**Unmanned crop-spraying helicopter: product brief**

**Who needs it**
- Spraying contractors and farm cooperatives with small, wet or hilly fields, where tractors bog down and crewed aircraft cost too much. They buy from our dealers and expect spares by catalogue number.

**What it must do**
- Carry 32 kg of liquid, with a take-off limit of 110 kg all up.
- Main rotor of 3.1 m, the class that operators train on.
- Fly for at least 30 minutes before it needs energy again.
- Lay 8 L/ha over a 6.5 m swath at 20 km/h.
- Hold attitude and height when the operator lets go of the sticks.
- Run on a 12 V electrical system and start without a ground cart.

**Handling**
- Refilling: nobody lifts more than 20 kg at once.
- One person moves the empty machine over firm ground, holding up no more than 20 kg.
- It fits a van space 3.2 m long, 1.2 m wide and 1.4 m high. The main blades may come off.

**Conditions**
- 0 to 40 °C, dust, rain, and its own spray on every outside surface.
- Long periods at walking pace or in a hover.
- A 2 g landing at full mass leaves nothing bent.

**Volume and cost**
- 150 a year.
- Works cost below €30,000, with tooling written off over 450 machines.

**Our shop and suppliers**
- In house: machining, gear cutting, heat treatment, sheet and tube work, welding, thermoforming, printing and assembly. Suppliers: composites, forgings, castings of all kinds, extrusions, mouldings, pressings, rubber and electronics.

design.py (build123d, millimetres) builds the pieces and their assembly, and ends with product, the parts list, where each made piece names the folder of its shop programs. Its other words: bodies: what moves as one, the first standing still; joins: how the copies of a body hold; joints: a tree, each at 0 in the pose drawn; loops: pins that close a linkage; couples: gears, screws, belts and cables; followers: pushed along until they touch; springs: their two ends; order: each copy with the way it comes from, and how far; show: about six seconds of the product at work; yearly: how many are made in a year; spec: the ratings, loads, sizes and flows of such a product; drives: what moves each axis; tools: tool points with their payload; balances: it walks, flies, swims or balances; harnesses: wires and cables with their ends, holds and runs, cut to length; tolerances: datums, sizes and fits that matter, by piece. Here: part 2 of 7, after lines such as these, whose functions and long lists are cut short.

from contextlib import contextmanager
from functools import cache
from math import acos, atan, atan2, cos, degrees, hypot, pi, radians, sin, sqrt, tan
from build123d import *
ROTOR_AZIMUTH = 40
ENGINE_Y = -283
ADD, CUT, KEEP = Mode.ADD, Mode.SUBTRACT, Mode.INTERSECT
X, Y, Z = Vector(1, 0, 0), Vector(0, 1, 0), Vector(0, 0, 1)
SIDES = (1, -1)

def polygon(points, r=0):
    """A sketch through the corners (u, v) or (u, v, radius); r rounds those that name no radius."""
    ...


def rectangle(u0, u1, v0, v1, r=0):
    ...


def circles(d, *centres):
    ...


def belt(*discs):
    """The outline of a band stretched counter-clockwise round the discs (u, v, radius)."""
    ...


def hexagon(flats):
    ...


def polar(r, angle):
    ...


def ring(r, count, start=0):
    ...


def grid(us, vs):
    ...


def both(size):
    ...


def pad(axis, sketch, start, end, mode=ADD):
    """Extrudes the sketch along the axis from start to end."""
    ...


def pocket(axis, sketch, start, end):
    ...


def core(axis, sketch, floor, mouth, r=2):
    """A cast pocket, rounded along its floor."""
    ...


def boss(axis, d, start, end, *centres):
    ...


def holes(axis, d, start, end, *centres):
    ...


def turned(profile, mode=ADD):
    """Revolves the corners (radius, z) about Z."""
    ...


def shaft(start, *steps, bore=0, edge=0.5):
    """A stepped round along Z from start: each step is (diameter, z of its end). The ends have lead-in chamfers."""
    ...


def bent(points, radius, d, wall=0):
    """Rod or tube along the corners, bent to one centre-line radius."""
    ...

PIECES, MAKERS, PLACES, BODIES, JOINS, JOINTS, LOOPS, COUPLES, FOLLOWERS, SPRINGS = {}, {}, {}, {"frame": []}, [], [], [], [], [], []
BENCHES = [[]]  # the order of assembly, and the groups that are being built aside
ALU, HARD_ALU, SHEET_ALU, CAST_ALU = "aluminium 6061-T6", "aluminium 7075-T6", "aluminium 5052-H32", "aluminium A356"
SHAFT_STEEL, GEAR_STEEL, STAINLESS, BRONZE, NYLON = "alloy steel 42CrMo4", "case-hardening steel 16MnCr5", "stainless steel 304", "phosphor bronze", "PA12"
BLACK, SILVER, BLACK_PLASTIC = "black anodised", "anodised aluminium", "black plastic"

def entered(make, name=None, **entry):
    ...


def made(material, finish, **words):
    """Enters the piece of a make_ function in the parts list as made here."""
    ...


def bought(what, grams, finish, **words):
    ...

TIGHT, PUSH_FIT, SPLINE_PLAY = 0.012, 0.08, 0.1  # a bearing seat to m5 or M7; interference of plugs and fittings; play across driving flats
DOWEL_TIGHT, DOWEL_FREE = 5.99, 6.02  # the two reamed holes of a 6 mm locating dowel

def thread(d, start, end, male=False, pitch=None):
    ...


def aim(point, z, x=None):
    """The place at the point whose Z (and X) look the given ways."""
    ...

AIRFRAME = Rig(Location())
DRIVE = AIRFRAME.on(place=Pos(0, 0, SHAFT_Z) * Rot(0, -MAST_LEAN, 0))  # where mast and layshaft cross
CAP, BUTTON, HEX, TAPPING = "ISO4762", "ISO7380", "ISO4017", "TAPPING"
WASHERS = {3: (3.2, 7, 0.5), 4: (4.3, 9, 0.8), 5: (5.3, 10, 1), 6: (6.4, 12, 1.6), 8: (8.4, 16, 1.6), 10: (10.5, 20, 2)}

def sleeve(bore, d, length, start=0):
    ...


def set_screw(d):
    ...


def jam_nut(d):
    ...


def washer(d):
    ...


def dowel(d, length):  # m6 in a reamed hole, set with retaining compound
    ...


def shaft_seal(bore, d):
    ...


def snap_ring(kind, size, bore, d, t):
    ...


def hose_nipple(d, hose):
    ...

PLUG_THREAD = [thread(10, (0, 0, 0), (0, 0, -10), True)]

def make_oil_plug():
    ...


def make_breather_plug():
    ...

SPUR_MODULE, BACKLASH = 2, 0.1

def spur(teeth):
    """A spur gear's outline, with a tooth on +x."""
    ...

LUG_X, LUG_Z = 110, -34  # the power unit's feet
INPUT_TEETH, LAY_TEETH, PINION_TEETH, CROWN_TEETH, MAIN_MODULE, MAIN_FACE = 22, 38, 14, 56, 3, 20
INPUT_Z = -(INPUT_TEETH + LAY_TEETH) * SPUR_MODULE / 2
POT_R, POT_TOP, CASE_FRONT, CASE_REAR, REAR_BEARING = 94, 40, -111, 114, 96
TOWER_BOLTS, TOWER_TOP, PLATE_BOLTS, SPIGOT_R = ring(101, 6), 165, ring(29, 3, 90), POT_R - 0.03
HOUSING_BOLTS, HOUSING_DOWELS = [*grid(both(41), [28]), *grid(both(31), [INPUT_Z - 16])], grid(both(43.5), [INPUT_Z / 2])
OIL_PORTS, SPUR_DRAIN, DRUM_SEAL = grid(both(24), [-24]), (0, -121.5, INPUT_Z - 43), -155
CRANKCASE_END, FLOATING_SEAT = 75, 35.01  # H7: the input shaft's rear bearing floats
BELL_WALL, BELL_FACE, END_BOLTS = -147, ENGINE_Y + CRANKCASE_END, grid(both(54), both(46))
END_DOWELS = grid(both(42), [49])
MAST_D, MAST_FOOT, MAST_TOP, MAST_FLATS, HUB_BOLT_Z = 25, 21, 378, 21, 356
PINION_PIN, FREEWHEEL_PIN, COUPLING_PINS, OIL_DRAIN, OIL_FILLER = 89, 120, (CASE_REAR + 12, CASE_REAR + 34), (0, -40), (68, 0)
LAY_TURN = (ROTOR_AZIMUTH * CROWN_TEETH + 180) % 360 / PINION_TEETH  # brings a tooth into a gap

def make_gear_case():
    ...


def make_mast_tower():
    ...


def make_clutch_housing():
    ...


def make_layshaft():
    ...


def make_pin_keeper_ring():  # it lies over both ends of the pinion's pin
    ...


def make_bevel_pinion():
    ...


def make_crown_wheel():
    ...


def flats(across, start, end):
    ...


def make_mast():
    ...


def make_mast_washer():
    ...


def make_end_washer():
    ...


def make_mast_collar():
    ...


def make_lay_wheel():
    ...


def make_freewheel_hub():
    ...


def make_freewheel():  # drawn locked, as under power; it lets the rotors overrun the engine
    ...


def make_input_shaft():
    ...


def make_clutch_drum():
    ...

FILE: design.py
def fit_gearbox():
    rig, lay, drum = DRIVE, DRIVE.on("layshaft"), DRIVE.on("clutch drum", Pos(0, 0, INPUT_Z))
    rotor = DRIVE.on("main rotor", Rot(0, 0, ROTOR_AZIMUTH))
    pinned = lay.on(place=Rot(0, LAY_TURN, 0))
    case = rig.put(make_gear_case)
    rig.put(make_oil_plug, aim((*OIL_DRAIN, LUG_Z), -Z), Z * -15)  # both gear pairs dip into one oil bath, which two ports in the front wall join
    rig.step([rig.copy(dowel(6, 16), aim((x, CASE_FRONT + 8, z), -Y), press=case) for x, z in HOUSING_DOWELS], Y * -20)
    rig.bearing("6203", (0, CASE_FRONT, 0), Y, Y * -30, "layshaft", {"press": "Layshaft-1"}, press=case)
    rig.bearing("6003", (0, REAR_BEARING, 0), Y, Y * 30, "layshaft", {"press": "Layshaft-1"}, press=case)
    pinion = pinned.put(make_bevel_pinion, aim((0, 0, 0), -Y, Z), [Y * 20, Z * 90])
    layshaft = pinned.put(make_layshaft, aim((0, 0, 0), Y, Z), Y * -260)
    rig.put(shaft_seal(17, 35), aim((0, CASE_REAR, 0), -Y), Y * 40, press=case)
    pinned.put(dowel(6, 26), Pos(0, -PINION_PIN, -13), Z * 30, glue=[pinion, layshaft])
    pinned.put(make_pin_keeper_ring, aim((0, -PINION_PIN, 0), Y, Z))
    BENCHES[-1][-1]["in_place"] = "opened"
    hub = pinned.put(make_freewheel_hub, aim((0, 0, 0), -Y, Z), Y * -30)
    pinned.put(dowel(6, 24), Pos(0, -FREEWHEEL_PIN, -12), Z * 30, press=[hub, layshaft])
    with rig.aside("lay wheel", Y * -40):
        wheel = lay.put(make_lay_wheel, aim((0, CASE_FRONT - 1, 0), -Y, Z) * Rot(0, 0, 180 / LAY_TEETH))
        lay.put(make_freewheel, aim((0, CASE_FRONT - 1, 0), -Y), Y * 30, press=[wheel, hub])
    with rig.aside("clutch housing", Y * -70):
        housing = rig.put(make_clutch_housing)
        rig.bearing("6004", (0, -144, INPUT_Z), Y, Y * 40, drum.body, {"press": "Input shaft-1"}, press=housing)
        with rig.aside("input shaft", Y * 60):  # pressed in on the bench, while a sleeve backs the 6004's inner ring through the seal's bore
            first = drum.put(make_input_shaft, aim((0, 0, 0), -Y, Z))
            rig.bearing("6003", (0, CASE_FRONT, INPUT_Z), Y, Y * 30, drum.body, {"press": first})
        rig.put(shaft_seal(30, 42), aim((0, DRUM_SEAL, INPUT_Z), Y), Y * -70, press=housing)
        rig.put(make_oil_plug, aim(SPUR_DRAIN, -Z), Z * -15)
    rig.screws(CAP, 6, 45, -Y, *[(x, BELL_WALL, z) for x, z in HOUSING_BOLTS])
    drum.put(make_clutch_drum, aim((0, 0, 0), -Y, Z), Y * -80)
    drum.put(make_end_washer, aim((0, -161, 0), -Y), Y * -60)  # on liquid gasket, as are all joint faces of the cases
    drum.screws(HEX, 8, 16, -Y, (0, -164, 0))
    with rig.aside("mast tower", Z * 60):
        tower = rig.put(make_mast_tower)
        rig.put(make_breather_plug, Pos(*OIL_FILLER, 56), Z * 15)
        rig.bearing("6205", (0, 0, 50), Z, Z * -40, "main rotor", {"press": "Mast-1"}, press=tower)
        rig.bearing("6005", (0, 0, TOWER_TOP), -Z, Z * 30, "main rotor", {"press": "Mast-1"}, press=tower)  # lip-sealed on both sides (2RS), 165 above the oil
        rotor.put(make_mast, way=Z * 160)
        rotor.put(make_crown_wheel, way=Z * -50)
        rotor.put(make_mast_washer, aim((0, 0, MAST_FOOT), -Z), Z * -20)
        rotor.screws(HEX, 12, 25, -Z, (0, 0, MAST_FOOT - 3))
        rotor.put(make_mast_collar, Pos(0, 0, TOWER_TOP), Z * 230)
        rotor.put(set_screw(6), aim((MAST_D / 2 + 6, 0, TOWER_TOP + 13), X), X * 10)
    rig.screws(CAP, 6, 20, Z, *[(x, y, 47) for x, y in TOWER_BOLTS])
    rig.joint("main rotor", "hinge", "main rotor", (0, 0, 100), -Z)
    rig.joint("layshaft", "hinge", "layshaft", (0, 0, 0), -Y)
    rig.joint(drum.body, "hinge", drum.body, (0, BELL_WALL, INPUT_Z), Y)
    rig.joint("crankshaft", "hinge", "crankshaft", (0, ENGINE_Y, INPUT_Z), Y)
    COUPLES.append({"follows": "layshaft", "drive": "main rotor", "ratio": CROWN_TEETH / PINION_TEETH, "between": [pinion, "Crown wheel-1"]})
    COUPLES.append({"follows": drum.body, "drive": "layshaft", "ratio": LAY_TEETH / INPUT_TEETH, "between": ["Input shaft-1", wheel]})
    # The clutch is drawn engaged; at idle its springs draw the shoes off the drum
    COUPLES.append({"follows": "crankshaft", "drive": drum.body, "ratio": 1, "friction": True, "between": ["Clutch shoes-1", "Clutch drum-1"]})


# ---------------------------------------------------------------- engine: 390 cc flat twin

ENGINE = DRIVE.on(place=Pos(0, ENGINE_Y, INPUT_Z))
BORE, STROKE, ROD_L, CROWN_H = 66, 57, 90, 24.5
THROW, CYLINDER_Y, VALVE_Y = STROKE / 2, 16, 16
CASE_X, DECK_X, HEAD_X, COVER_X, PORT_X, HEAD_HALF = 62, 144, 188, 236, 167, 50
CRANK_TEETH, CAM_TEETH, STARTER_TEETH, STARTER_PINION = 24, 48, 68, 12
CAM_Z, CAM_BORE, CAM_SEAT, CAM_BEARING, CAM_PIN = (CRANK_TEETH + CAM_TEETH) * SPUR_MODULE / 2, 12.04, 10, 48, 11
CAM_BASE, CAM_NOSE, CAM_REACH, CAM_OPENS, CAM_PHASE = 13, 6, 12, 60, 59
CAMS = ((0, 1, CAM_PHASE), (2 * VALVE_Y, 1, -CAM_PHASE), (-2 * VALVE_Y, -1, -CAM_PHASE))  # place, the way that its hub looks, angle of its nose
GASKET_T, OIL_PLUG, CASE_Z, OIL_RETURN, OIL_JET, OIL_PUMP_BOLTS = 0.5, (14, -39), (-110, 106), (-36, -47), (8, 88), grid(both(20), [86])
GASKET_X, STAND_X = DECK_X - GASKET_T, HEAD_X + GASKET_T
VALVE_LIFT = CAM_REACH + CAM_NOSE - CAM_BASE
CASE_BOLTS, HEAD_BOLTS, CASE_DOWEL_Z = (-100, -34, 34, 96), grid(both(40), both(34)), 47
CASE_BOLT_Y, CRANK_END, CRANK_FLATS, PIN_D, WRIST_D = 66, 104.5, 21, 22, 15
CRANK_PIN, PIN_BORE, ROD_EYE = PIN_D - 0.005, PIN_D - 0.07, 28.012  # h5 and G6 leave the needles 0.017 of play; the pin is 0.065 tight in the webs
# Diameter, from, to, height: for the rings behind the main and cam bearings, and for the rib of the crankshaft's seal
CASE_GROOVES = ((55, 57, 59, 0), (29.4, 56, 57.3, CAM_Z), (55, 68, 70, 0))
SEAT_X, SPRING_X, TIP_X, ROCKER_Z, PUSHROD_END = 155, 209, 216, CAM_Z / 2, 212
VALVES, PUSHRODS, TUBE_SOCKET = grid(both(VALVE_Y), [0]), grid(both(VALVE_Y), [CAM_Z]), 11.5
STARTER_AT, STARTER_BOLT = polar((STARTER_TEETH + STARTER_PINION) * SPUR_MODULE / 2, -48), 34
TIMING_Y, TIMING_BOLTS = -CRANKCASE_END - 3, [(0, 129), (-55, 88), (55, 88), (-82, 0), (82, 0), (-40, -72), (44, -95)]
SUMP_X, OIL_LEVEL_HOLE, LEAD_IN = 55, (14, -72), (0.5, 1.5)  # a lead-in's width and length: 18 degrees


def lead_in(x, way, *centres):
    """Eases the mouths of the pushrod tubes' sockets, which open this way at x, for their O-rings."""
    wide, long = LEAD_IN
    add([Solid.make_cone(TUBE_SOCKET / 2 + wide, TUBE_SOCKET / 2, long, Plane((x, y, z), z_dir=X * -way)) for y, z in centres], mode=CUT)


def crankcase_casting(stock=0):
    with BuildPart() as part:
        for start, end, low, high, r in ((-stock, 30, *CASE_Z, 10), (30, CASE_X + stock, -62, 62, 4)):
            pad("x", rectangle(-CRANKCASE_END, CRANKCASE_END, low, high, r) + rectangle(-CRANKCASE_END - stock, CRANKCASE_END + stock, low + r, high - r), start, end)
        pad("x", rectangle(-14, 46, 50, 86, 12), 30, CASE_X + stock)
        pad("x", rectangle(-57, 57, CASE_Z[0] + 5, -50, 11), 30, SUMP_X)  # the sump holds 0.6 L, with the timing case
        core("x", rectangle(-42, 42, -53, 53, 6), 54, -stock)
        core("x", rectangle(-48, 48, 44, CASE_Z[1] - 10, 4), 24, -stock)
        core("x", rectangle(-56, 56, CASE_Z[0] + 10, -44, 8), 25, -stock)
        core("x", rectangle(-52, 52, CASE_Z[0] + 10, -58, 6), SUMP_X - 5, 20)
        boss("x", 16, CASE_X - 18, CASE_X, *[(CYLINDER_Y + y, z) for y, z in HEAD_BOLTS if y < 0])
    return part.part


@made(CAST_ALU, "cast aluminium")
def make_crankcase_half():
    tappets = [(CYLINDER_Y + y, z) for y, z in PUSHRODS]
    with BuildPart() as part:
        add(crankcase_casting())
        holes("y", 52, -80, 80)
        holes("y", 28, -80, 80, (0, CAM_Z))
        for z in (CASE_Z[0], CASE_Z[1] - 10):
            holes("z", 10, z, z + 10, OIL_PLUG)
        holes("x", 72.2, 48, CASE_X, (CYLINDER_Y, 0))
        holes("x", 8, CASE_X - 18, CASE_X, *[(CYLINDER_Y + y, z) for y, z in HEAD_BOLTS])
        holes("x", 10.01, 20, CASE_X, *tappets)
        holes("x", TUBE_SOCKET, CASE_X - 6, CASE_X, *tappets)
        lead_in(CASE_X, 1, *tappets)
        holes("y", 10, -CRANKCASE_END, -56, OIL_LEVEL_HOLE)  # in the left half it joins sump and timing case; in the right half it is plugged
        holes("x", 9, 50, CASE_X, OIL_RETURN)
        holes("x", 6.6, 0, CASE_X, *grid([-CASE_BOLT_Y], CASE_BOLTS))
        holes("x", 11, 30, CASE_X, *grid([-CASE_BOLT_Y], CASE_BOLTS[1:3]))
        holes("x", 6, 0, 18, *grid([CASE_BOLT_Y], CASE_BOLTS))
        for s, dowel_hole, deep in ((1, DOWEL_TIGHT, 8), (-1, DOWEL_FREE, 10)):
            face = s * CRANKCASE_END
            holes("x", dowel_hole, 0, deep, (s * CASE_BOLT_Y, CASE_DOWEL_Z))
            holes("y", 8, *sorted((face, face - s * 18)), *END_BOLTS[:2])
            holes("y", DOWEL_TIGHT, *sorted((face, face - s * 8)), END_DOWELS[0])
            holes("y", 5, *sorted((face, face - s * 13)), OIL_PUMP_BOLTS[0])
            holes("y", 2.5, *sorted((face, s * CAM_BEARING)), OIL_JET)
            for d, near, far, z in CASE_GROOVES:
                holes("y", d, *sorted((s * near, s * far)), (0, z))
    return part.part


@made(SHAFT_STEEL, "steel")
def make_crank_end():
    with BuildPart() as part:
        shaft(24, (92, 40), (32, 42), (25 + TIGHT, 79), (24, CRANK_END - 0.5))
        for s in SIDES:
            pocket("z", polygon([(-8, s * 50), (4, s * 22, 10), (50, s * 14), (50, s * 50)]), 24, 40)
        holes("z", PIN_BORE, 24, 40, (THROW, 0))
        flats(CRANK_FLATS, 79, CRANK_END)
        holes("z", 8, CRANK_END - 18, CRANK_END)
    return part.part


@made(SHAFT_STEEL, "steel")
def make_crank_web():
    with BuildPart() as part:
        pad("z", belt((THROW, 0, 17.5), (0, 0, 26)) + belt((-THROW, 0, 17.5), (0, 0, 26)), -8, 8)
        holes("z", PIN_BORE, -8, 8, (THROW, 0), (-THROW, 0))
    return part.part


@made(GEAR_STEEL, "steel")
def make_crank_pin():
    with BuildPart() as part:
        shaft(-8, (CRANK_PIN, 40), bore=9)
    return part.part


@bought("needle roller cage K22 x 28 x 15", 20, "steel")
def make_big_end_bearing():
    return sleeve(PIN_D, 28, 15, -7.5)


@made(GEAR_STEEL, "steel")
def make_connecting_rod():
    with BuildPart() as part:
        boss("z", 39, -7.8, 7.8)
        boss("z", 23, -7.8, 7.8, (ROD_L, 0))
        pad("z", polygon([(0, -10), (ROD_L, -6), (ROD_L, 6), (0, 10)]), -7.8, 7.8)
        fillet(part.edges().filter_by(Axis.Z).filter_by_position(Axis.X, 10, ROD_L - 5), 10)
        pocket("z", belt((28, 0, 5), (70, 0, 3.6)), 2.5, 8)
        pocket("z", belt((28, 0, 5), (70, 0, 3.6)), -8, -2.5)
        holes("z", ROD_EYE, -8, 8)
        holes("z", WRIST_D - 0.03, -8, 8, (ROD_L, 0))
    return part.part


RING_GROOVES = ((9.5, 2.5), (14, 1.5), (18.5, 1.5))  # from the pin's axis, width: the oil ring and two compression rings
PISTON_SKIRT = -12.5


def piston_casting(stock=0):
    with BuildPart() as part:
        boss("z", BORE + 2 * stock, PISTON_SKIRT - stock, CROWN_H + stock)
        core("z", rectangle(-26, 26, -8.2, 8.2, 6), 16, PISTON_SKIRT - stock)
        holes("z", 58, PISTON_SKIRT - stock, -10)
    return part.part


@made(CAST_ALU, "aluminium")
def make_piston():  # cast aluminium-silicon, cooled from below by the oil that the crank throws
    skirt, land = BORE / 2 - 0.08, BORE / 2 - 0.2  # when hot, the skirt gains 0.05 a side on the liner and the lands 0.15
    with BuildPart() as part:
        add(piston_casting(1))
        turned([(0, PISTON_SKIRT), (skirt - 0.5, PISTON_SKIRT), (skirt, PISTON_SKIRT + 0.5), (skirt, 8), (land, 9), (land, CROWN_H - 0.5), (land - 0.5, CROWN_H), (0, CROWN_H)], KEEP)
        for z, width in RING_GROOVES:
            pocket("z", circles(70) - circles(BORE - 5.2), z, z + width)
        holes("x", 2, -40, 40, (0, RING_GROOVES[0][0] + RING_GROOVES[0][1] / 2))  # the oil ring drains inward
        holes("y", WRIST_D + 0.03, -40, 40)
    return part.part


def piston_ring(width):
    def make_piston_ring():
        with BuildPart() as part:
            shaft(0, (BORE, width - 0.03), bore=BORE - 5, edge=0)
            pocket("z", rectangle(0, 40, -0.2, 0.2), 0, width)
        return part.part
    name = "Oil control ring" if width > 2 else "Piston ring"
    return entered(make_piston_ring, name, bought=f"{name.lower()} {BORE} x {width}", grams=3.4 * width, finish="blackened steel", material="spring steel", flexible=True)


@made(GEAR_STEEL, "steel")
def make_piston_pin():
    with BuildPart() as part:
        shaft(-30, (WRIST_D, 30), bore=9)
    return part.part


@made("cast iron", "steel")
def make_cylinder_liner():  # a dry liner: the water never reaches it
    with BuildPart() as part:
        shaft(50, (72.08, DECK_X - 4), (76, GASKET_X), bore=BORE)
    return part.part


# The water enters the jacket's ring, rises through four holes in the gasket, washes the head round its exhaust port, seats and plug, and leaves at the top.
WATER_RING, WATER_FLOOR, WATER_IN, JACKET_PAD, WATER_OUT = (80, 92), 102, 118, 53, (172, -31)
TRANSFERS, WATER_ROOF, GALLERY_X = [polar(sum(WATER_RING) / 4, a) for a in (59, 208, 288, 305)], 160, 180


def jacket_casting(stock=0):
    foot, top = CASE_X - stock, GASKET_X + stock
    with BuildPart() as part:
        boss("z", 84, foot, top)
        boss("z", 2 * HEAD_HALF, WATER_FLOOR - 5, top)
        for x, y in HEAD_BOLTS:
            pad("z", belt((x, y, 8), (0.7 * x, 0.7 * y, 11)), foot, top)
        pad("z", rectangle(40, JACKET_PAD, -10, 10, 2), WATER_FLOOR - 5, top)
        core("z", circles(WATER_RING[1]) - circles(WATER_RING[0]), WATER_FLOOR, top)
        holes("z", 72 - 2 * stock, foot, top)
    return part.part


@made(CAST_ALU, "cast aluminium")
def make_cylinder_jacket():
    with BuildPart() as part:
        add(jacket_casting())
        holes("z", 76.1, DECK_X - 4, GASKET_X)
        holes("z", 8.5, CASE_X, DECK_X, *HEAD_BOLTS)
        holes("x", 12, 43, JACKET_PAD, (0, WATER_IN))
    return part.part


FLANGE_BOLTS, HEAD_OUTLINE = [(PORT_X + 15 * s, 16 * s) for s in SIDES], (-HEAD_HALF, HEAD_HALF, -HEAD_HALF, HEAD_HALF, 10)
PLUG_TILT, PLUG_REACH = 12, 26.5
SPARK_PLUG = Pos(DECK_X + 7.5, 0, 13.5) * Rot(0, PLUG_TILT, 0) * Pos(0, 0, PLUG_REACH)  # its seat


@made("copper", "copper")
def make_head_gasket():  # annealed, and sprayed with sealant
    with BuildPart() as part:
        pad("z", rectangle(*HEAD_OUTLINE), 0, GASKET_T)
        holes("z", BORE + 0.6, 0, 1)
        holes("z", 8.6, 0, 1, *HEAD_BOLTS)
        holes("z", 5.5, 0, 1, *TRANSFERS)
    return part.part


def valve_face(r):
    """A point of the 45 degree cone on which a valve shuts."""
    return (r, SEAT_X + 12.6 - r)


@bought("sintered valve seat ring 28 x 22 x 3 with 45 degree face", 5, "steel", material="steel")
def make_valve_seat():  # 0.1 tight, of which a head at 150 C loses 0.045
    with BuildPart() as part:
        turned([valve_face(12.6), (14.05, SEAT_X), (14.05, SEAT_X + 3), (11, SEAT_X + 3), valve_face(11)])
    return part.part


GUIDE_TOP = HEAD_X + 8


@bought("valve guide 5 x 9 x 20", 8, "bronze", material=BRONZE)
def make_valve_guide():
    return sleeve(5.01, 9.05, 20, GUIDE_TOP - 20)


@bought("valve stem seal 5 x 9", 1, "black rubber", material="rubber FKM")
def make_stem_seal():
    with BuildPart() as part:
        shaft(GUIDE_TOP - 4, (12, GUIDE_TOP + 1), (9, GUIDE_TOP + 3), bore=4.96, edge=0)
        holes("z", 8.8, GUIDE_TOP - 4, GUIDE_TOP)
    return part.part


@made(ALU, "aluminium", threads=[thread(10, SPARK_PLUG.position, (SPARK_PLUG * Pos(0, 0, -PLUG_REACH)).position, pitch=1)])
def make_cylinder_head():
    with BuildPart() as part:
        pad("x", rectangle(*HEAD_OUTLINE), DECK_X, HEAD_X)
        pocket("x", belt((-VALVE_Y, 0, 15), (VALVE_Y, 0, 15)), DECK_X, SEAT_X)
        # Three water pockets, open to the stand gasket; shallow galleries join them over the plug and over the exhaust port.
        pocket("x", polygon([(-46, -25), (-31, -25), (-31, 15), (-14, 15), (-14, 42), (-32, 42), (-32, 25), (-46, 25)], 4.2), WATER_ROOF, HEAD_X)
        pocket("x", rectangle(14, 30, 15, 42, 4.2), WATER_ROOF, HEAD_X)
        pocket("x", rectangle(-3, 30, -44.5, -15, 4.2), WATER_ROOF, HEAD_X)
        pocket("x", rectangle(-24, 24, 15, 42, 4.2), GALLERY_X, HEAD_X)
        pocket("x", polygon([(-42, -25), (-31, -25), (-26, -32), (10, -32), (10, -15), (-42, -15)], 4.2), GALLERY_X, HEAD_X)
        holes("x", 5.5, DECK_X, WATER_ROOF, *TRANSFERS)
        holes("z", 12, 40, HEAD_HALF, WATER_OUT)
        with Locations((*WATER_OUT, 40)):
            Cone(0, 6, 3.6, align=(Align.CENTER, Align.CENTER, Align.MAX), mode=CUT)
        holes("x", 22, SEAT_X, PORT_X + 10, *VALVES)
        holes("x", 28, SEAT_X, SEAT_X + 3, *VALVES)
        holes("x", 9, PORT_X, HEAD_X, *VALVES)
        holes("z", 18, -HEAD_HALF, 0, (PORT_X + 1, -VALVE_Y))  # both ports pass 1 behind the valve seats
        holes("y", 18, VALVE_Y, HEAD_HALF, (PORT_X + 1, 0))
        holes("z", 5, -HEAD_HALF, 12 - HEAD_HALF, *[(PORT_X + x, -VALVE_Y) for x in both(16)])
        holes("y", 5, HEAD_HALF - 13, HEAD_HALF, *FLANGE_BOLTS)
        holes("x", 8.5, DECK_X, HEAD_X, *HEAD_BOLTS)
        with Locations(SPARK_PLUG):
            Cylinder(5, 2 * (PLUG_REACH + 3), mode=CUT)
            Cylinder(10, 20, align=(Align.CENTER, Align.CENTER, Align.MIN), mode=CUT)
    return part.part


COLLET_X, COLLET_R, BEAD = (SPRING_X - 2, SPRING_X + 3), (3.6, 4.5), (SPRING_X + 1, SPRING_X + 2.2)


def valve():
    with BuildPart() as part:
        turned([(0, SEAT_X - 2.5), (13, SEAT_X - 2.5), valve_face(13), valve_face(10.6), (5, SEAT_X + 3), (2.48, SEAT_X + 7), (2.48, BEAD[0]), (2.1, BEAD[0]), (2.1, BEAD[1]), (2.48, BEAD[1]),
                (2.48, TIP_X - 0.3), (2.18, TIP_X), (0, TIP_X)])
    return part.part


@made("stainless steel 420", "steel")
def make_inlet_valve():
    return valve()


@bought("exhaust valve 26 x 5 x 63.5 with 45 degree face, valve steel 21-4N", 19, "steel", material="austenitic valve steel 21-4N")
def make_exhaust_valve():
    return valve()


VALVE_SPRING = dict(wire=2.2, outer=19, active_coils=3.5, free_length=28, fitted_length=SPRING_X - HEAD_X, ends="closed", shot_peened=True)


@made("spring steel", "blackened steel")
def make_valve_spring():  # drawn as its envelope; 100 N on the seat, 173 N open
    return sleeve(VALVE_SPRING["outer"] - 2 * VALVE_SPRING["wire"], VALVE_SPRING["outer"], VALVE_SPRING["fitted_length"])


@made(SHAFT_STEEL, "steel")
def make_spring_retainer():
    with BuildPart() as part:
        turned([(COLLET_R[0], COLLET_X[0]), (COLLET_R[0], COLLET_X[0] - 1), (7.1, COLLET_X[0] - 1), (7.1, SPRING_X), (9.5, SPRING_X), (9.5, COLLET_X[1]), (COLLET_R[1], COLLET_X[1])])
    return part.part


@bought("valve collet half for a 5 mm stem, one bead", 0.5, "steel", material="steel")
def make_valve_collet():
    with BuildPart() as part:
        turned([(2.48, COLLET_X[0]), *zip(COLLET_R, COLLET_X), (2.48, COLLET_X[1]), (2.48, BEAD[1]), (2.12, BEAD[1]), (2.12, BEAD[0]), (2.48, BEAD[0])])
        pocket("z", rectangle(-5, 0.4, -5, 5), *COLLET_X)
    return part.part


def e_clip(groove, d):
    def make_e_clip():
        with BuildPart() as part:
            shaft(0, (d, 0.7), bore=groove, edge=0)
            pocket("z", rectangle(0, d, -0.4 * groove, 0.4 * groove), 0, 1)
        return part.part
    return entered(make_e_clip, f"Retaining clip {groove}", bought=f"DIN6799 {groove}")


ROCKER_X, ROCKER_PAD, LASH = TIP_X + 4, (-5, 2), 0.2
STAND_TOP, COVER_HALF, COVER_Z, COVER_SCREWS = STAND_X + 6, 31, (-17, 88), grid([0], (ROCKER_Z - 12, ROCKER_Z + 16))
COVER_RIM, COVER_DRAIN, COVER_FEED = STAND_TOP + 2.4, (208, -COVER_HALF - 5, -8), (ROCKER_X, 0, COVER_Z[1] + 3)


@made(GEAR_STEEL, "steel")
def make_rocker():
    near, far = ROCKER_PAD
    with BuildPart() as part:
        pad("z", belt((0, 0, 8), (0, -ROCKER_Z, 4 - LASH / 2)) - circles(24, (-14.6, 6.5 - ROCKER_Z)), -4.5, 4.5)
        pad("z", polygon([(7, 0), (far, ROCKER_Z - 6, 12), (far, ROCKER_Z + 5, 1), (near, ROCKER_Z + 5, 1), (near, ROCKER_Z - 6, 12), (-7, 0)]), -4.5, 4.5)
        boss("z", 13, -6, 6)
        holes("z", 8, -6, 6)
        holes("x", 5, near, far, (ROCKER_Z, 0))
        holes("x", 2, 0, 9)  # lets the jet's oil into the bore
    return part.part


@bought("hardened valve adjusting screw M5 x 15 with ball end", 2, "steel", material="steel", threads=[thread(5, (0, 0, 2.5), (0, 0, 15), True)])
def make_lash_screw():
    with BuildPart() as part:
        boss("z", 5, 0, 15)
        fillet(part.edges().sort_by(Axis.Z)[0], 2.2)
        pocket("z", hexagon(2.5), 12, 15)
    return part.part


def cover_outline(inset=0):
    return rectangle(inset - COVER_HALF, COVER_HALF - inset, COVER_Z[0] + inset, COVER_Z[1] - inset, 12 - inset)


def stand_outline():
    half = [(COVER_HALF, COVER_Z[1], 12), (COVER_HALF, HEAD_HALF, 6), (HEAD_HALF, HEAD_HALF, 10), (HEAD_HALF, 1.5 - HEAD_HALF, 12)]
    return polygon(half + [(-y, z, r) for y, z, r in half[::-1]])


@made("copper", "copper")
def make_stand_gasket():  # shuts the head's water pockets; annealed, and sprayed with sealant
    with BuildPart() as part:
        pad("z", rectangle(*HEAD_OUTLINE) & stand_outline(), 0, GASKET_T)
        holes("z", 21, 0, 1, *VALVES)
        holes("z", 8.6, 0, 1, *HEAD_BOLTS)
    return part.part


def rocker_stand_casting(stock=0):
    with BuildPart() as part:
        pad("x", stand_outline(), STAND_X - stock, STAND_TOP)
        pad("x", rectangle(-9.7, 9.7, ROCKER_Z - 19, ROCKER_Z + 23, 2), STAND_TOP, COVER_X - 3 + stock)
        boss("x", 18, STAND_TOP, STAND_TOP + 4, *PUSHRODS)
        holes("x", 21, STAND_X - stock, STAND_TOP, *VALVES)
    return part.part


@made(CAST_ALU, "cast aluminium")
def make_rocker_stand():  # held by the head bolts, so that the lash is set with the cover off
    with BuildPart() as part:
        add(rocker_stand_casting())
        holes("x", 8.5, STAND_X, STAND_TOP, *HEAD_BOLTS)
        holes("x", TUBE_SOCKET, STAND_X, STAND_TOP, *PUSHRODS)
        lead_in(STAND_X, -1, *PUSHRODS)
        holes("x", 6.2, STAND_X, STAND_TOP + 4, *PUSHRODS)
        holes("y", 8, -10, 10, (ROCKER_X, ROCKER_Z))
        holes("x", 6, COVER_X - 15, COVER_X, *COVER_SCREWS)
    return part.part


ROCKER_CLIP = VALVE_Y + 6.1


@made(GEAR_STEEL, "steel")
def make_rocker_shaft():
    with BuildPart() as part:
        shaft(-25, (7.97, -ROCKER_CLIP - 0.75), (6, -ROCKER_CLIP), (7.97, ROCKER_CLIP), (6, ROCKER_CLIP + 0.75), (7.97, 25), edge=0.3)
    return part.part


@made("rubber FKM", "black rubber")
def make_cover_gasket():  # drawn free; the cover squeezes it by a fifth as its roof lands on the stand
    with BuildPart() as part:
        pad("x", cover_outline() - cover_outline(5), STAND_TOP, STAND_TOP + 3)
    return part.part


def rocker_cover_casting(stock=0):
    with BuildPart() as part:
        pad("x", cover_outline(), COVER_RIM - stock, COVER_X)
        fillet(part.edges().group_by(Axis.X)[-1], 5)
        pad("x", rectangle(COVER_DRAIN[1], -20, COVER_DRAIN[2] - 7, COVER_DRAIN[2] + 7, 2), COVER_RIM - stock, COVER_DRAIN[0] + 7)
        pad("x", rectangle(-7, 7, 80, COVER_FEED[2], 2), COVER_RIM - stock, COVER_FEED[0] + 7)
        core("x", cover_outline(3), COVER_X - 3, COVER_RIM - stock)
    return part.part


@made(CAST_ALU, "cast aluminium")
def make_rocker_cover():
    with BuildPart() as part:
        add(rocker_cover_casting())
        holes("x", 6.6, HEAD_X, COVER_X, *COVER_SCREWS)
        holes("y", 9, COVER_DRAIN[1], -18, COVER_DRAIN[::2])
        holes("z", 9, 80, COVER_FEED[2], COVER_FEED[:2])
    return part.part


def hose_elbow(shank, length):
    with BuildPart() as part:
        shaft(-length, (shank, 0), edge=0.3)
        pad("z", hexagon(13), 0, 12)
        boss("x", 6, 0, 20, (0, 7))
        holes("x", 3.5, 0, 20, (0, 7))
        holes("z", 3.5, -length, 8.5)
    return part.part


@bought("press-in hose elbow 9 for 6 mm hose, with a 0.8 mm fan jet", 12, "brass", material="brass")
def make_oil_jet():
    return hose_elbow(9 + PUSH_FIT / 2, 7)


@bought("banjo elbow M10 for 6 mm hose, with strainer and bonded seals", 16, "brass", material="brass", threads=PLUG_THREAD)
def make_oil_pickup():
    return hose_elbow(10, 10)


OIL_PUMP, PUMP_DRIVE = "gerotor oil pump with relief valve and filter, 2 L/min at 2,950 rpm", (70, 84)
OIL_STUBS = ((-1, 87), (1, 102), (-1, 102))  # side and place of its inlet, and of its outlets to the left and the right head


@bought(OIL_PUMP, 150, "aluminium", material=ALU)
def make_oil_pump():  # through its flange it also feeds the two jets over the cams, whose oil falls on the crank
    with BuildPart() as part:
        boss("y", 27.96, PUMP_DRIVE[0] - 1, CRANKCASE_END, (0, CAM_Z))
        pad("y", rectangle(-14, 14, CAM_Z - 9.5, 102, 6), CRANKCASE_END, 110)
        pad("y", belt(*[(*p, 6) for p in OIL_PUMP_BOLTS]), CRANKCASE_END, CRANKCASE_END + 6)
        for s, y in OIL_STUBS:
            boss("x", 6, *sorted((0, s * 27)), (y, CAM_Z))
        holes("y", 5.5, CRANKCASE_END, CRANKCASE_END + 6, *OIL_PUMP_BOLTS)
        holes("y", 16.06, PUMP_DRIVE[0] - 1, PUMP_DRIVE[1] + 0.5, (0, CAM_Z))
        holes("y", 13, 60, PUMP_DRIVE[0], (0, CAM_Z))
    return part.part


@bought(OIL_PUMP, 12, "steel", material="steel")
def make_oil_pump_rotor():
    with BuildPart() as part:
        boss("y", 16, *PUMP_DRIVE, (0, CAM_Z))
        pocket("y", Pos(0, CAM_Z) * hexagon(10 + SPLINE_PLAY), *PUMP_DRIVE)
    return part.part


CAM_GEAR_Y, CAM_KEY, KEY_TURN = (-89, -80), 3, 180 / CAM_TEETH  # the key stands under a tooth of the gear, and so times the valves
CAM_PINS = [Pos(0, 0, y + s * CAM_PIN) * Rot(0, 0, KEY_TURN - phase) * Rot(90, 0, 0) for y, s, phase in CAMS]


def key_outline():
    return belt((0, CAM_GEAR_Y[0] + 2, CAM_KEY / 2), (0, CAM_GEAR_Y[1] - 2, CAM_KEY / 2))


@made(SHAFT_STEEL, "steel")
def make_camshaft():
    with BuildPart() as part:
        shaft(CAM_GEAR_Y[0], (CAM_SEAT + 0.02, CAM_GEAR_Y[1]), (12.01, PUMP_DRIVE[1] - 2))
        flats(10, PUMP_DRIVE[0] - 3, PUMP_DRIVE[1])
        pocket("x", key_outline(), CAM_SEAT / 2 - 1.8, CAM_SEAT)
        with Locations(*CAM_PINS):
            Cylinder(2, 14, mode=CUT)
    return part.part


@bought("parallel key DIN 6885 A 3 x 3 x 8", 0.5, "steel", material="steel C45")
def make_cam_key():
    with BuildPart() as part:
        pad("x", key_outline(), CAM_SEAT / 2 - 1.8, CAM_SEAT / 2 - 1.8 + CAM_KEY)
    return part.part


@made(GEAR_STEEL, "steel")
def make_cam():
    """Base circle, nose and two flank arcs, which start and land the flat tappet without a blow."""
    lean, nose = CAM_REACH * cos(radians(CAM_OPENS)), X * CAM_REACH
    flank = (CAM_BASE ** 2 - CAM_NOSE ** 2 + CAM_REACH ** 2 - 2 * CAM_BASE * lean) / (2 * (CAM_BASE - CAM_NOSE - lean))
    feet = [polar(CAM_BASE, s * CAM_OPENS) for s in SIDES]
    tips = [nose + (nose - Vector(polar(CAM_BASE - flank, s * CAM_OPENS))).normalized() * CAM_NOSE for s in SIDES]
    with BuildPart() as part:
        with BuildSketch():
            with BuildLine():
                ThreePointArc(feet[0], (-CAM_BASE, 0), feet[1])
                RadiusArc(feet[1], tips[1], -flank)
                ThreePointArc(tips[1], nose + X * CAM_NOSE, tips[0])
                RadiusArc(tips[0], feet[0], -flank)
            make_face()
        extrude(amount=6, both=True)
        boss("z", 16.5, 6, CAM_BEARING - 2 * VALVE_Y)
        holes("z", CAM_BORE, -6, 20)
        holes("y", 4, -9, 9, (0, CAM_PIN))
    return part.part


@made(GEAR_STEEL, "steel")
def make_tappet():
    with BuildPart() as part:
        shaft(CAM_BASE, (23, CAM_BASE + 3), (9.96, 50), edge=0.3)
        holes("z", 6.2, 40, 50)
    return part.part


@made("hardened shaft steel", "steel")
def make_pushrod():
    return sleeve(0, 6, PUSHROD_END - 40, 40)


TUBE_RINGS = (CASE_X - 3, STAND_X + 3)


@made(ALU, "aluminium")
def make_pushrod_tube():
    with BuildPart() as part:
        shaft(CASE_X - 5.7, (TUBE_SOCKET - 0.1, CASE_X + 0.3), (12, STAND_X - 0.3), (TUBE_SOCKET - 0.1, STAND_TOP - 0.3), bore=7, edge=0.3)
        for x in TUBE_RINGS:
            pocket("z", circles(14) - circles(9.1), x - 1.05, x + 1.05)
    return part.part


def o_ring(bore, cord):
    def make_o_ring():
        with BuildPart() as part:
            Torus((bore + cord) / 2, cord / 2)
        return part.part
    return entered(make_o_ring, f"O-ring {bore}x{cord}", bought=f"ORING {bore}x{cord}", material="rubber FKM", finish="black rubber")


@made(SHAFT_STEEL, "steel")
def make_crank_gear():
    with BuildPart() as part:
        pad("z", spur(CRANK_TEETH), 0, 11)
        pocket("z", hexagon(CRANK_FLATS + SPLINE_PLAY), 0, 11)
    return part.part


@made(SHAFT_STEEL, "steel")
def make_cam_gear():
    with BuildPart() as part:
        pad("z", spur(CAM_TEETH), 0, 9)
        holes("z", CAM_SEAT, 0, 9)
        pocket("z", rectangle(0, CAM_SEAT / 2 + 1.4, -CAM_KEY / 2, CAM_KEY / 2), 0, 9)
        holes("z", 22, 0, 9, *ring(27, 6))
    return part.part


@made(SHAFT_STEEL, "steel")
def make_starter_wheel():
    with BuildPart() as part:
        pad("z", spur(STARTER_TEETH), 0, 5)
        pocket("z", hexagon(CRANK_FLATS + SPLINE_PLAY), 0, 5)
        holes("z", 24, 0, 5, *ring(40, 8))
    return part.part


def timing_outline(inset):
    return belt((0, CAM_Z, 64 - inset), (0, 0, 88 - inset), (*STARTER_AT, 43 - inset))


@made(SHEET_ALU, "aluminium")
def make_timing_plate():  # the timing case runs wet: the starter wheel dips into the oil and throws it on the gears, and it drains back to the sump
    with BuildPart() as part:
        pad("y", timing_outline(0), TIMING_Y, -CRANKCASE_END)
        holes("y", 30, TIMING_Y, 0, (0, 0))
        holes("y", 20, TIMING_Y, 0, (0, CAM_Z))
        holes("y", 11, TIMING_Y, 0, OIL_LEVEL_HOLE)
        holes("y", 8.5, TIMING_Y, 0, *END_BOLTS)
        holes("y", 5.5, TIMING_Y, 0, *TIMING_BOLTS)
    return part.part


STARTER_BOLTS = [(STARTER_AT[0] + x, STARTER_AT[1] + z) for x, z in ring(STARTER_BOLT, 2, 42)]
STATOR_BOLTS, STATOR_LEAD, STATOR_Y, STARTER_Y, STARTER_L, STARTER_STUDS = ring(18, 2), 18, -128, -112, 88, ring(12, 2, 70)
GLAND_D, GLAND_Y = 10.5, STATOR_Y - 5
STARTER = aim((STARTER_AT[0], STARTER_Y, STARTER_AT[1]), -Y, X) * Rot(0, 0, 42)


def timing_cover_casting(stock=0):
    with BuildPart() as part:
        pad("y", timing_outline(0), STARTER_Y - stock, TIMING_Y + stock)
        boss("y", 102, STATOR_Y - 5, STARTER_Y)
        pocket("y", timing_outline(3.5) - circles(12, *TIMING_BOLTS), STARTER_Y + 4, TIMING_Y + stock)
        core("y", circles(95), STATOR_Y, STARTER_Y + 5)
        boss("y", 14, STARTER_Y, STARTER_Y + 12, *STARTER_BOLTS)
    return part.part

@made(CAST_ALU, "cast aluminium")
def make_timing_cover():
    with BuildPart() as part:
        add(timing_cover_casting())
        holes("y", 30, STARTER_Y, STARTER_Y + 4, STARTER_AT)
        holes("y", 6, STARTER_Y, STARTER_Y + 12, *STARTER_BOLTS)
        holes("y", 5.5, STATOR_Y - 5, TIMING_Y, *TIMING_BOLTS, *STATOR_BOLTS)
        holes("y", GLAND_D, GLAND_Y, STATOR_Y, *grid([0], both(STATOR_LEAD)))
    return part.part


GENERATOR = "wet flywheel generator 14 V 280 W with crank angle pickup and two moulded-on lead grommets"


@bought(GENERATOR, 520, "blackened steel")
def make_generator_rotor():
    with BuildPart() as part:
        turned([(0, 95), (45, 95), (45, 125), (39, 125), (39, 99), (17, 99), (17, CRANK_END), (0, CRANK_END)])
        pocket("z", hexagon(CRANK_FLATS + SPLINE_PLAY), 95, CRANK_END)
    return part.part


@bought(GENERATOR, 430, "copper", threads=[thread(5, (x, y, -STATOR_Y), (x, y, 114)) for x, y in STATOR_BOLTS])
def make_generator_stator():
    with BuildPart() as part:
        shaft(109, (77, 124), (50, -STATOR_Y), bore=24)
        boss("z", GLAND_D, -STATOR_Y, -GLAND_Y, *grid([0], both(STATOR_LEAD)))  # the grommets shut the cover's lead holes
        holes("z", 5, 114, -STATOR_Y, *STATOR_BOLTS)
    return part.part


@bought("starter motor 12 V 400 W with solenoid and sliding pinion of 12 teeth, module 2", 950, "black paint")
def make_starter_motor():
    with BuildPart() as part:
        shaft(-14, (28, -4), (29.9, 0), (52, STARTER_L), edge=2)
        boss("z", 5, STARTER_L, STARTER_L + 8, *STARTER_STUDS)
        pad("z", belt((STARTER_BOLT, 0, 8), (0, 0, 20)) + belt((-STARTER_BOLT, 0, 8), (0, 0, 20)), 0, 6)
        holes("z", 6.6, 0, 6, *ring(STARTER_BOLT, 2))
    return part.part


@bought("centrifugal clutch shoe set for a 100 mm drum, thrown out", 850, "blackened steel")
def make_clutch_shoes():
    with BuildPart() as part:
        shaft(79, (84, 84), (36, CRANK_END))
        pad("z", circles(100) - circles(66), 84, CRANK_END + 2)
        for k in range(3):
            pocket("z", belt((*polar(30, 120 * k), 3), (*polar(55, 120 * k + 15), 3)), 84, 110)
        pocket("z", hexagon(CRANK_FLATS + SPLINE_PLAY), 79, CRANK_END)
    return part.part


COIL_SOCKET = (-16, 0, 57)


@bought("spark plug M10 x 1, 26.5 reach, 14 hexagon, with plug-top ignition coil 12 V", 140, BLACK_PLASTIC, threads=[thread(10, (0, 0, 0), (0, 0, -PLUG_REACH), True, 1)])
def make_spark_plug():
    with BuildPart() as part:
        shaft(-PLUG_REACH, (10, 0), (14, 44), (20, 66))
        pad("z", hexagon(14), 6, 13)
        pad("x", rectangle(-11, 11, COIL_SOCKET[2] - 7, COIL_SOCKET[2] + 7, 4), COIL_SOCKET[0], 0)
    return part.part


PLENUM_Z, THROTTLE_Z, THROTTLE_BOLT = 128, 148, 25
ELBOW, RUNNER_TOP, RUNNER_D, RUNNER_WALL, RUNNER_BEND = Vector(PORT_X, 98, 0), Vector(128, 84, PLENUM_Z), 22, 1.5, 44
INLET_D, RUNNER_SOCKET, ELBOW_SOCKET, PLENUM_SOCKET = 18, RUNNER_D + 0.2, 15, 17
RUNNER_UP, RUNNER_OUT = (RUNNER_TOP - ELBOW).normalized(), Vector(RUNNER_TOP.X, RUNNER_TOP.Y).normalized()
RUNNER = [tuple(ELBOW + RUNNER_UP * ELBOW_SOCKET), tuple(RUNNER_TOP), tuple(RUNNER_OUT * PLENUM_SOCKET + Z * PLENUM_Z)]
INSULATOR_T, INJECTOR, INJECTOR_EAR = 4, aim((PORT_X, ELBOW.Y + 15, 0), Y, Z), 15
INLET_FACE = CYLINDER_Y + HEAD_HALF + INSULATOR_T


def stepped_port(at, way, floor):
    """The passage from this point to a runner's socket."""
    add(Solid.make_cylinder(INLET_D / 2, floor + 1, Plane(at, z_dir=way)), mode=CUT)
    add(Solid.make_cylinder(RUNNER_SOCKET / 2, 20, Plane(at + way * floor, z_dir=way)), mode=CUT)


def inlet_flange():
    return belt((*FLANGE_BOLTS[0], 6), (PORT_X, 0, 15)) + belt((*FLANGE_BOLTS[1], 6), (PORT_X, 0, 15))


@made("phenolic laminate", "brown plastic")
def make_inlet_insulator():  # keeps the head's heat from the elbow and its injector
    with BuildPart() as part:
        pad("y", inlet_flange(), INLET_FACE - INSULATOR_T, INLET_FACE)
        holes("y", 18, 0, INLET_FACE, (PORT_X, 0))
        holes("y", 5.5, 0, INLET_FACE, *FLANGE_BOLTS)
    return part.part


@made(ALU, "aluminium")
def make_inlet_elbow():
    x, top = ELBOW.X, INJECTOR.position.Y
    body = polygon([(20.5, -5.5, 5), (20.5, 5.5, 3), (12, 5.5, 5.2), (6.5, 27, 2), (-20.5, 19, 2), (-9, -13.5, 10), (8, -13.5, 10)])
    with BuildPart() as part:
        pad("y", rectangle(x - 21.5, x + 21.5, -22, 28, 6), INLET_FACE, INLET_FACE + 6)
        pad("y", Pos(x, 0) * body, INLET_FACE + 6, top)
        holes("y", 18.5, INLET_FACE, ELBOW.Y + 5, (x, 0))
        holes("y", 12, INLET_FACE, top, (x, 0))
        holes("y", 5.5, INLET_FACE, INLET_FACE + 6, *FLANGE_BOLTS)
        holes("y", 4, top - 10, top, (x + INJECTOR_EAR, 0))
        stepped_port(ELBOW, RUNNER_UP, ELBOW_SOCKET)
    return part.part


@made(ALU, "aluminium")
def make_inlet_runner():
    with BuildPart() as part:
        bent(RUNNER, RUNNER_BEND, RUNNER_D, RUNNER_WALL)
    return part.part


PLENUM_TURN = degrees(atan2(RUNNER_OUT.Y, RUNNER_OUT.X))


@made(ALU, "aluminium")
def make_inlet_plenum():  # its ports lie along X
    ears = ring(THROTTLE_BOLT, 2, 135 - PLENUM_TURN)
    with BuildPart() as part:
        pad("z", belt((*ears[0], 6), (-15, 10, 9), (-15, -10, 9), (*ears[1], 6), (15, -10, 9), (15, 10, 9)), PLENUM_Z - 16, THROTTLE_Z)
        holes("z", 28, PLENUM_Z - 13, THROTTLE_Z)
        for s in SIDES:
            stepped_port(Z * PLENUM_Z, X * s, PLENUM_SOCKET)
        holes("z", 4, THROTTLE_Z - 10, THROTTLE_Z, *ears)
    return part.part


@bought("petrol injector 12 V 12 ohm with nose seal and screw ear", 35, "dark grey plastic")
def make_injector():
    with BuildPart() as part:
        shaft(-14, (12 + PUSH_FIT, 0), (17, 26), (6, 34), edge=1)
        pad("x", rectangle(-8, 8, 10, 24, 4), -15, 0)
        pad("z", belt((0, 0, 8), (0, INJECTOR_EAR, 5)), 0, 3)
        holes("z", 4.5, 0, 3, (0, INJECTOR_EAR))
    return part.part


THROTTLE = "throttle body 28 mm with servo 2 N m 12 V and position sensor"


@bought(THROTTLE, 330, "aluminium")
def make_throttle_body():
    with BuildPart() as part:
        boss("z", 36, 0, 44)
        pad("z", belt(*[(*p, 7) for p in ring(THROTTLE_BOLT, 2, 135)]), 0, 4)
        pad("z", rectangle(15, 62, -10, 10, 2), 5, 30)
        pad("y", rectangle(45, 55, 13, 23, 1), 10, 13)
        holes("z", 28, 0, 44)
        holes("z", 4.5, 0, 4, *ring(THROTTLE_BOLT, 2, 135))
        holes("x", 6.06, -17, 30, (0, 18))
    return part.part


@bought(THROTTLE, 15, "brass")
def make_throttle_butterfly():
    with BuildPart() as part:
        boss("x", 6, -16.9, 29.9, (0, 18))
        with Locations(Pos(0, 0, 18) * Rot(55, 0, 0)):
            Cylinder(13.8, 1.2)
    return part.part


@bought("air filter box with 36 mm clamp neck", 260, BLACK_PLASTIC)
def make_air_box():
    with BuildPart() as part:
        boss("z", 44, 0, 12)
        pad("z", rectangle(-58, 70, -28, 130, 20), 12, 46)
        holes("z", 36, 0, 12)
        holes("z", 30, 12, 30)
    return part.part


MUFFLER_D, MUFFLER_X, MUFFLER_Z, MUFFLER_T, PIPE_D, PIPE_WALL, PIPE_BEND = 116, 130, 299, 0.8, 22, 1.2, 33
MUFFLER_INLET, MUFFLER_OUTLET, MUFFLER_SHIFT = (0, 20), (0, -26), 12


def header_path(side):
    top, down = Vector(ENGINE.point(side * PORT_X, 0, -HEAD_HALF - 2)), Vector(ENGINE.way(-Z))
    z = MUFFLER_Z + MUFFLER_INLET[1]
    return [tuple(top), tuple(top + down * ((z - top.Z) / down.Z)), (MUFFLER_SHIFT + side * (MUFFLER_X - 40), ENGINE_Y, z)]


def header(side):
    with BuildPart() as part:
        bent(header_path(side), PIPE_BEND, PIPE_D, PIPE_WALL)
    return part.part


@made(STAINLESS, "stainless steel")
def make_left_header():
    return header(1)


@made(STAINLESS, "stainless steel")
def make_right_header():
    return header(-1)


WRAP, WRAP_T = "exhaust heat wrap 25 x 1.5 with stainless ties", 1.5


def header_wrap(side):
    top, corner, _ = map(Vector, header_path(side))
    start, stop = top + (corner - top).normalized() * 12, corner + (top - corner).normalized() * (PIPE_BEND + 4)
    with BuildPart() as part:
        with Locations(aim((start + stop) / 2, start - stop)):
            Cylinder(PIPE_D / 2 + WRAP_T, (start - stop).length)
            Cylinder(PIPE_D / 2, (start - stop).length, mode=CUT)
    return part.part


@bought(WRAP, 15, "#b9ab8c plastic", material="glass fibre fabric")
def make_left_header_wrap():  # shields the cowl, hoses and wires
    return header_wrap(1)


@bought(WRAP, 15, "#b9ab8c plastic", material="glass fibre fabric")
def make_right_header_wrap():
    return header_wrap(-1)


@made(STAINLESS, "stainless steel")
def make_header_flange():
    with BuildPart() as part:
        pad("z", belt((16, 0, 7), (0, 0, 15)) + belt((-16, 0, 7), (0, 0, 15)), -3, 0)
        holes("z", PIPE_D + 0.2, -3, 0)
        holes("z", 5.5, -3, 0, *ring(16, 2))
    return part.part


@made(STAINLESS, "polished stainless steel")
def make_muffler_shell():
    return sleeve(MUFFLER_D - 2 * MUFFLER_T, MUFFLER_D, 2 * MUFFLER_X, -MUFFLER_X)


def muffler_end(*ports):
    with BuildPart() as part:
        boss("x", MUFFLER_D, 0, 1.5)
        holes("x", PIPE_D + 0.2, 0, 1.5, *ports)
    return part.part


@made(STAINLESS, "stainless steel")
def make_left_muffler_end():
    return muffler_end(MUFFLER_INLET)


@made(STAINLESS, "stainless steel")
def make_right_muffler_end():
    return muffler_end(MUFFLER_INLET, MUFFLER_OUTLET)


BAFFLE_X = 68


@made(STAINLESS, "stainless steel")
def make_muffler_baffle():  # each header blows into an end chamber; the gas passes a baffle into the middle one, where the tailpipe begins
    with BuildPart() as part:
        boss("x", MUFFLER_D - 2 * MUFFLER_T - 0.1, -0.5, 0.5)
        holes("x", PIPE_D + 0.2, -1, 1, MUFFLER_OUTLET)
        holes("x", 9, -1, 1, *[polar(44, a) for a in range(-30, 211, 40)])
    return part.part


TAILPIPE = [(100, 0, 0), (-45, 0, 0), (-57, 0, -60)]  # it blows down into the rotor wash, 140 ahead of the sprayer


@made(STAINLESS, "stainless steel")
def make_tailpipe():
    with BuildPart() as part:
        bent(TAILPIPE, PIPE_BEND, PIPE_D, PIPE_WALL)
    return part.part


BANKS = (("left", ENGINE), ("right", ENGINE.on(place=Rot(0, 0, 180))))


@bought("radial lip seal 25 x 52 x 7 with locating rib", 15, "black rubber", material="rubber NBR")
def make_crank_seal():
    d, near, far, _ = CASE_GROOVES[2]
    with BuildPart() as part:
        shaft(near - 2, (52, near), (d - 0.4, far), (52, far + 3), bore=25, edge=0)
    return part.part


def case_ring(k):
    size, t = ((52, 2), (28, 1.2))[k]
    return snap_ring("DIN 472", size, size - 5, CASE_GROOVES[k][0], t)


def fit_bottom_end():
    rig, crank, cam = ENGINE, ENGINE.on("crankshaft"), ENGINE.on("camshaft", Pos(0, 0, CAM_Z))
    halves, keyed = ["Crankcase half-1", "Crankcase half-2"], aim((0, 0, 0), Y, X) * Rot(0, 0, -KEY_TURN)

    def fit_half(side, bank):
        half = bank.put(make_crankcase_half)
        bank.put(dowel(6, 16), aim((8, CASE_BOLT_Y, CASE_DOWEL_Z), -X), X * -20, press=half)
        bank.put(hose_nipple(9, 6), aim((CASE_X, *OIL_RETURN), X), X * 20, press=half)
        for kind, y in zip(("inlet", "exhaust"), both(VALVE_Y)):
            bank.on(f"{side} {kind} tappet").put(make_tappet, aim((0, CYLINDER_Y + y, CAM_Z), X), X * -60)

    fit_half(*BANKS[0])
    with rig.aside("crank", X * -150):
        web = crank.put(make_crank_web, aim((0, 0, 0), Y, X))
        for side, bank in BANKS:
            shaft_side, rod = bank.on("crankshaft"), bank.on(side + " rod")
            pin = shaft_side.put(make_crank_pin, aim((THROW, 0, 0), Y), Y * 30, press=web)
            rod.put(make_big_end_bearing, aim((THROW, CYLINDER_Y, 0), Y), Y * 40)
            rod.put(make_connecting_rod, aim((THROW, CYLINDER_Y, 0), Y, X), Y * 40)
            end = shaft_side.put(make_crank_end, aim((0, 0, 0), Y, X), Y * 30, press=pin)
            bank.bearing("6205", (0, 42, 0), Y, Y * 70, "crankshaft", {"press": end})
            bank.put(case_ring(0), aim((0, CASE_GROOVES[0][1], 0), Y, Z), Y * 60)  # laid into its groove as the case closes
            shaft_side.joint(side + " big end", "hinge", side + " rod", (THROW, CYLINDER_Y, 0), Y)
        rig.put(make_crank_seal, aim((0, 0, 0), Y), Y * 50)
    with rig.aside("camshaft", X * -50):
        camshaft = cam.put(make_camshaft, keyed)
        for (y, s, phase), pin in zip(CAMS, CAM_PINS):
            lobe = cam.put(make_cam, aim((0, y, 0), Y * s, X) * Rot(0, 0, -s * phase), Y * s * 110)
            cam.on(place=keyed * pin).put(dowel(4, 16), Pos(0, 0, -8), Z * 20, press=[camshaft, lobe])
        for s in SIDES:
            rig.bearing("6001", (0, s * CAM_BEARING, CAM_Z), Y * s, Y * s * 50, "camshaft", {"press": camshaft})
        cam.on(place=keyed).put(make_cam_key, way=X * 10, press=camshaft)
    with rig.aside("right crankcase", X * -150):
        fit_half(*BANKS[1])
    for side, bank in BANKS:
        bank.screws(CAP, 6, 45, X, *[(30, -CASE_BOLT_Y, z) for z in CASE_BOLTS])  # the halves meet metal to metal, and are bored as a pair
        bank.put(make_breather_plug, Pos(*OIL_PLUG, CASE_Z[1]), Z * 15)
        bank.put(case_ring(1), aim((0, CASE_GROOVES[1][1], CAM_Z), Y, Z), Y * 60)
    BANKS[0][1].put(make_oil_plug, aim((*OIL_PLUG, CASE_Z[0]), -Z), Z * -15)
    BANKS[1][1].put(make_oil_plug, aim((OIL_LEVEL_HOLE[0], -CRANKCASE_END, OIL_LEVEL_HOLE[1]), -Y), Y * -15)
    BANKS[1][1].put(make_oil_pickup, aim((*OIL_PLUG, CASE_Z[0]), -Z, X), Z * -15)
    rig.step([rig.copy(make_oil_pump), rig.copy(make_oil_pump_rotor, Pos(0, 0, CAM_Z) * Rot(0, -KEY_TURN, 0) * Pos(0, 0, -CAM_Z), "camshaft")], Y * 25)
    rig.screws(CAP, 5, 16, Y, *[(x, CRANKCASE_END + 6, z) for x, z in OIL_PUMP_BOLTS])
    rig.step([rig.copy(dowel(6, 16), aim((x, CRANKCASE_END - 8, z), Y), press=half) for (x, z), half in zip(END_DOWELS, halves)], Y * 20)
    rig.joint("camshaft", "hinge", "camshaft", (0, 0, CAM_Z), -Y)


def fit_head(side, rig):
    head = rig.put(make_cylinder_head)
    rig.put(hose_nipple(12, 10), Pos(*WATER_OUT, HEAD_HALF), Z * 20, press=head)
    for kind, make, y in zip(("inlet", "exhaust"), (make_inlet_valve, make_exhaust_valve), both(VALVE_Y)):
        valve, axis = rig.on(f"{side} {kind} valve"), aim((0, y, 0), X, Z)
        rig.put(make_valve_seat, axis, X * -20, press=head)
        guide = rig.put(make_valve_guide, axis, X * 20, press=head)
        valve.put(make, axis, X * -80)
        rig.put(make_stem_seal, axis, X * 30, press=guide)
        spring = rig.put(make_valve_spring, aim((HEAD_X, y, 0), X), X * 40)
        retainer = valve.put(make_spring_retainer, axis, X * 20)
        for s in SIDES:
            valve.put(make_valve_collet, aim((0, y, 0), X, Z * s), Z * s * 15)
            BENCHES[-1][-1]["aside"] = {retainer: rig.way(X * -6)}
        SPRINGS.append({"copy": spring, "from": ["frame", rig.point(HEAD_X, y, 0)], "to": [valve.body, rig.point(SPRING_X, y, 0)]})


def fit_rockers(side, rig, ahead):
    pivot, number = Vector(ROCKER_X, 0, ROCKER_Z), 1 if side == "left" else 2
    rig.put(make_rocker_shaft, aim(pivot, Y), Y * 60)
    for k, (kind, s) in enumerate(zip(("inlet", "exhaust"), SIDES), 2 * number - 1):
        name, y = f"{side} {kind} ", s * VALVE_Y
        lever = rig.on(name + "rocker")
        rod = rig.on(name + "tappet").put(make_pushrod, aim((0, y, CAM_Z), X), X * 190)
        rocker = lever.put(make_rocker, aim(pivot + Y * y, -Y, X), Y * s * 30)
        rig.put(e_clip(6, 12), aim(pivot + Y * s * ROCKER_CLIP, Y * s, -X), X * 15)
        adjuster = lever.put(make_lash_screw, aim((PUSHROD_END + LASH / 2, y, CAM_Z), X), X * 20)
        lever.put(jam_nut(5), aim((ROCKER_X + ROCKER_PAD[1], y, CAM_Z), X), X * 10)
        rig.joint(name + "tappet", "slide", name + "tappet", (40, y, CAM_Z), X, range=[0, VALVE_LIFT])
        rig.joint(name + "rocker", "hinge", name + "rocker", pivot + Y * y, Y, range=[0, 9])
        rig.joint(name + "valve", "slide", name + "valve", (HEAD_X, y, 0), -X, range=[0, VALVE_LIFT + 1])
        cam = "Cam-1" if kind == "exhaust" else f"Cam-{number + 1}"
        for joint, between in (("tappet", [f"Tappet-{k}", cam]), ("rocker", [adjuster, rod]), ("valve", [f"{kind.capitalize()} valve-{number}", rocker])):
            FOLLOWERS.append({"joint": name + joint, "between": between, "toward": -1})
    rig.put(make_cover_gasket, way=X * 50, glue=f"Rocker stand-{number}")
    with rig.aside(side + " rocker cover", X * 60):
        cover = rig.put(make_rocker_cover)
        rig.put(hose_nipple(9, 6), aim(COVER_DRAIN, -Y), Y * -20, press=cover)
        rig.put(make_oil_jet, aim(COVER_FEED, Z, -ahead), Z * 20, press=cover)
    rig.screws(BUTTON, 6, 12, X, *[(COVER_X, y, z) for y, z in COVER_SCREWS])


def fit_cylinder(side, bank):
    rig, ahead = bank.on(place=Pos(0, CYLINDER_Y, 0)), -Y if side == "left" else Y
    piston, wrist, outward = rig.on(side + " piston"), (THROW + ROD_L, 0, 0), aim((0, 0, 0), X, ahead)
    with rig.aside(side + " piston", X * 50):
        crown = piston.put(make_piston, aim(wrist, X, Z))
        for k, (z, width) in enumerate(RING_GROOVES):
            piston.put(piston_ring(width), aim(wrist, X, Z) * Pos(0, 0, z) * Rot(0, 0, 120 * k + 60), X * 20)
    rig.on(side + " rod").put(make_piston_pin, aim(wrist, Y), Y * 70, press=crown.replace("Piston", "Connecting rod"))
    rig.joint(side + " piston", "slide", side + " piston", wrist, X, range=[-STROKE, 0])
    LOOPS.append({"between": [side + " rod", side + " piston"], "at": rig.point(*wrist), "axis": rig.way(Y)})
    with rig.aside(side + " cylinder", X * 110):
        jacket = rig.put(make_cylinder_jacket, outward)
        rig.put(hose_nipple(12, 10), aim(X * WATER_IN + ahead * JACKET_PAD, ahead), ahead * 20, press=jacket)
        rig.put(make_cylinder_liner, outward, X * 110, press=jacket)
    rig.put(make_head_gasket, aim((GASKET_X, 0, 0), X, Y), X * 20)
    with rig.aside(side + " head", X * 50):
        fit_head(side, rig)
    for y, z in PUSHRODS:
        with rig.aside(f"{side} pushrod tube at {y}", X * 20):
            rig.put(make_pushrod_tube, aim((0, y, z), X))
            for x, s in zip(TUBE_RINGS, (-1, 1)):
                rig.put(o_ring(9, 1.5), aim((x, y, z), X), X * s * 10)
    rig.put(make_stand_gasket, aim((HEAD_X, 0, 0), X, Y), X * 40)
    rig.put(make_rocker_stand, way=X * 40)
    rig.step([rig.copy(washer(8), aim((STAND_TOP, y, z), X)) for y, z in HEAD_BOLTS], X * 10)
    rig.screws(CAP, 8, 150, X, *[(STAND_TOP + WASHERS[8][2], y, z) for y, z in HEAD_BOLTS])  # 16 deep in the crankcase
    rig.on(place=SPARK_PLUG).put(make_spark_plug, way=Z * 80)
    fit_rockers(side, rig, ahead)
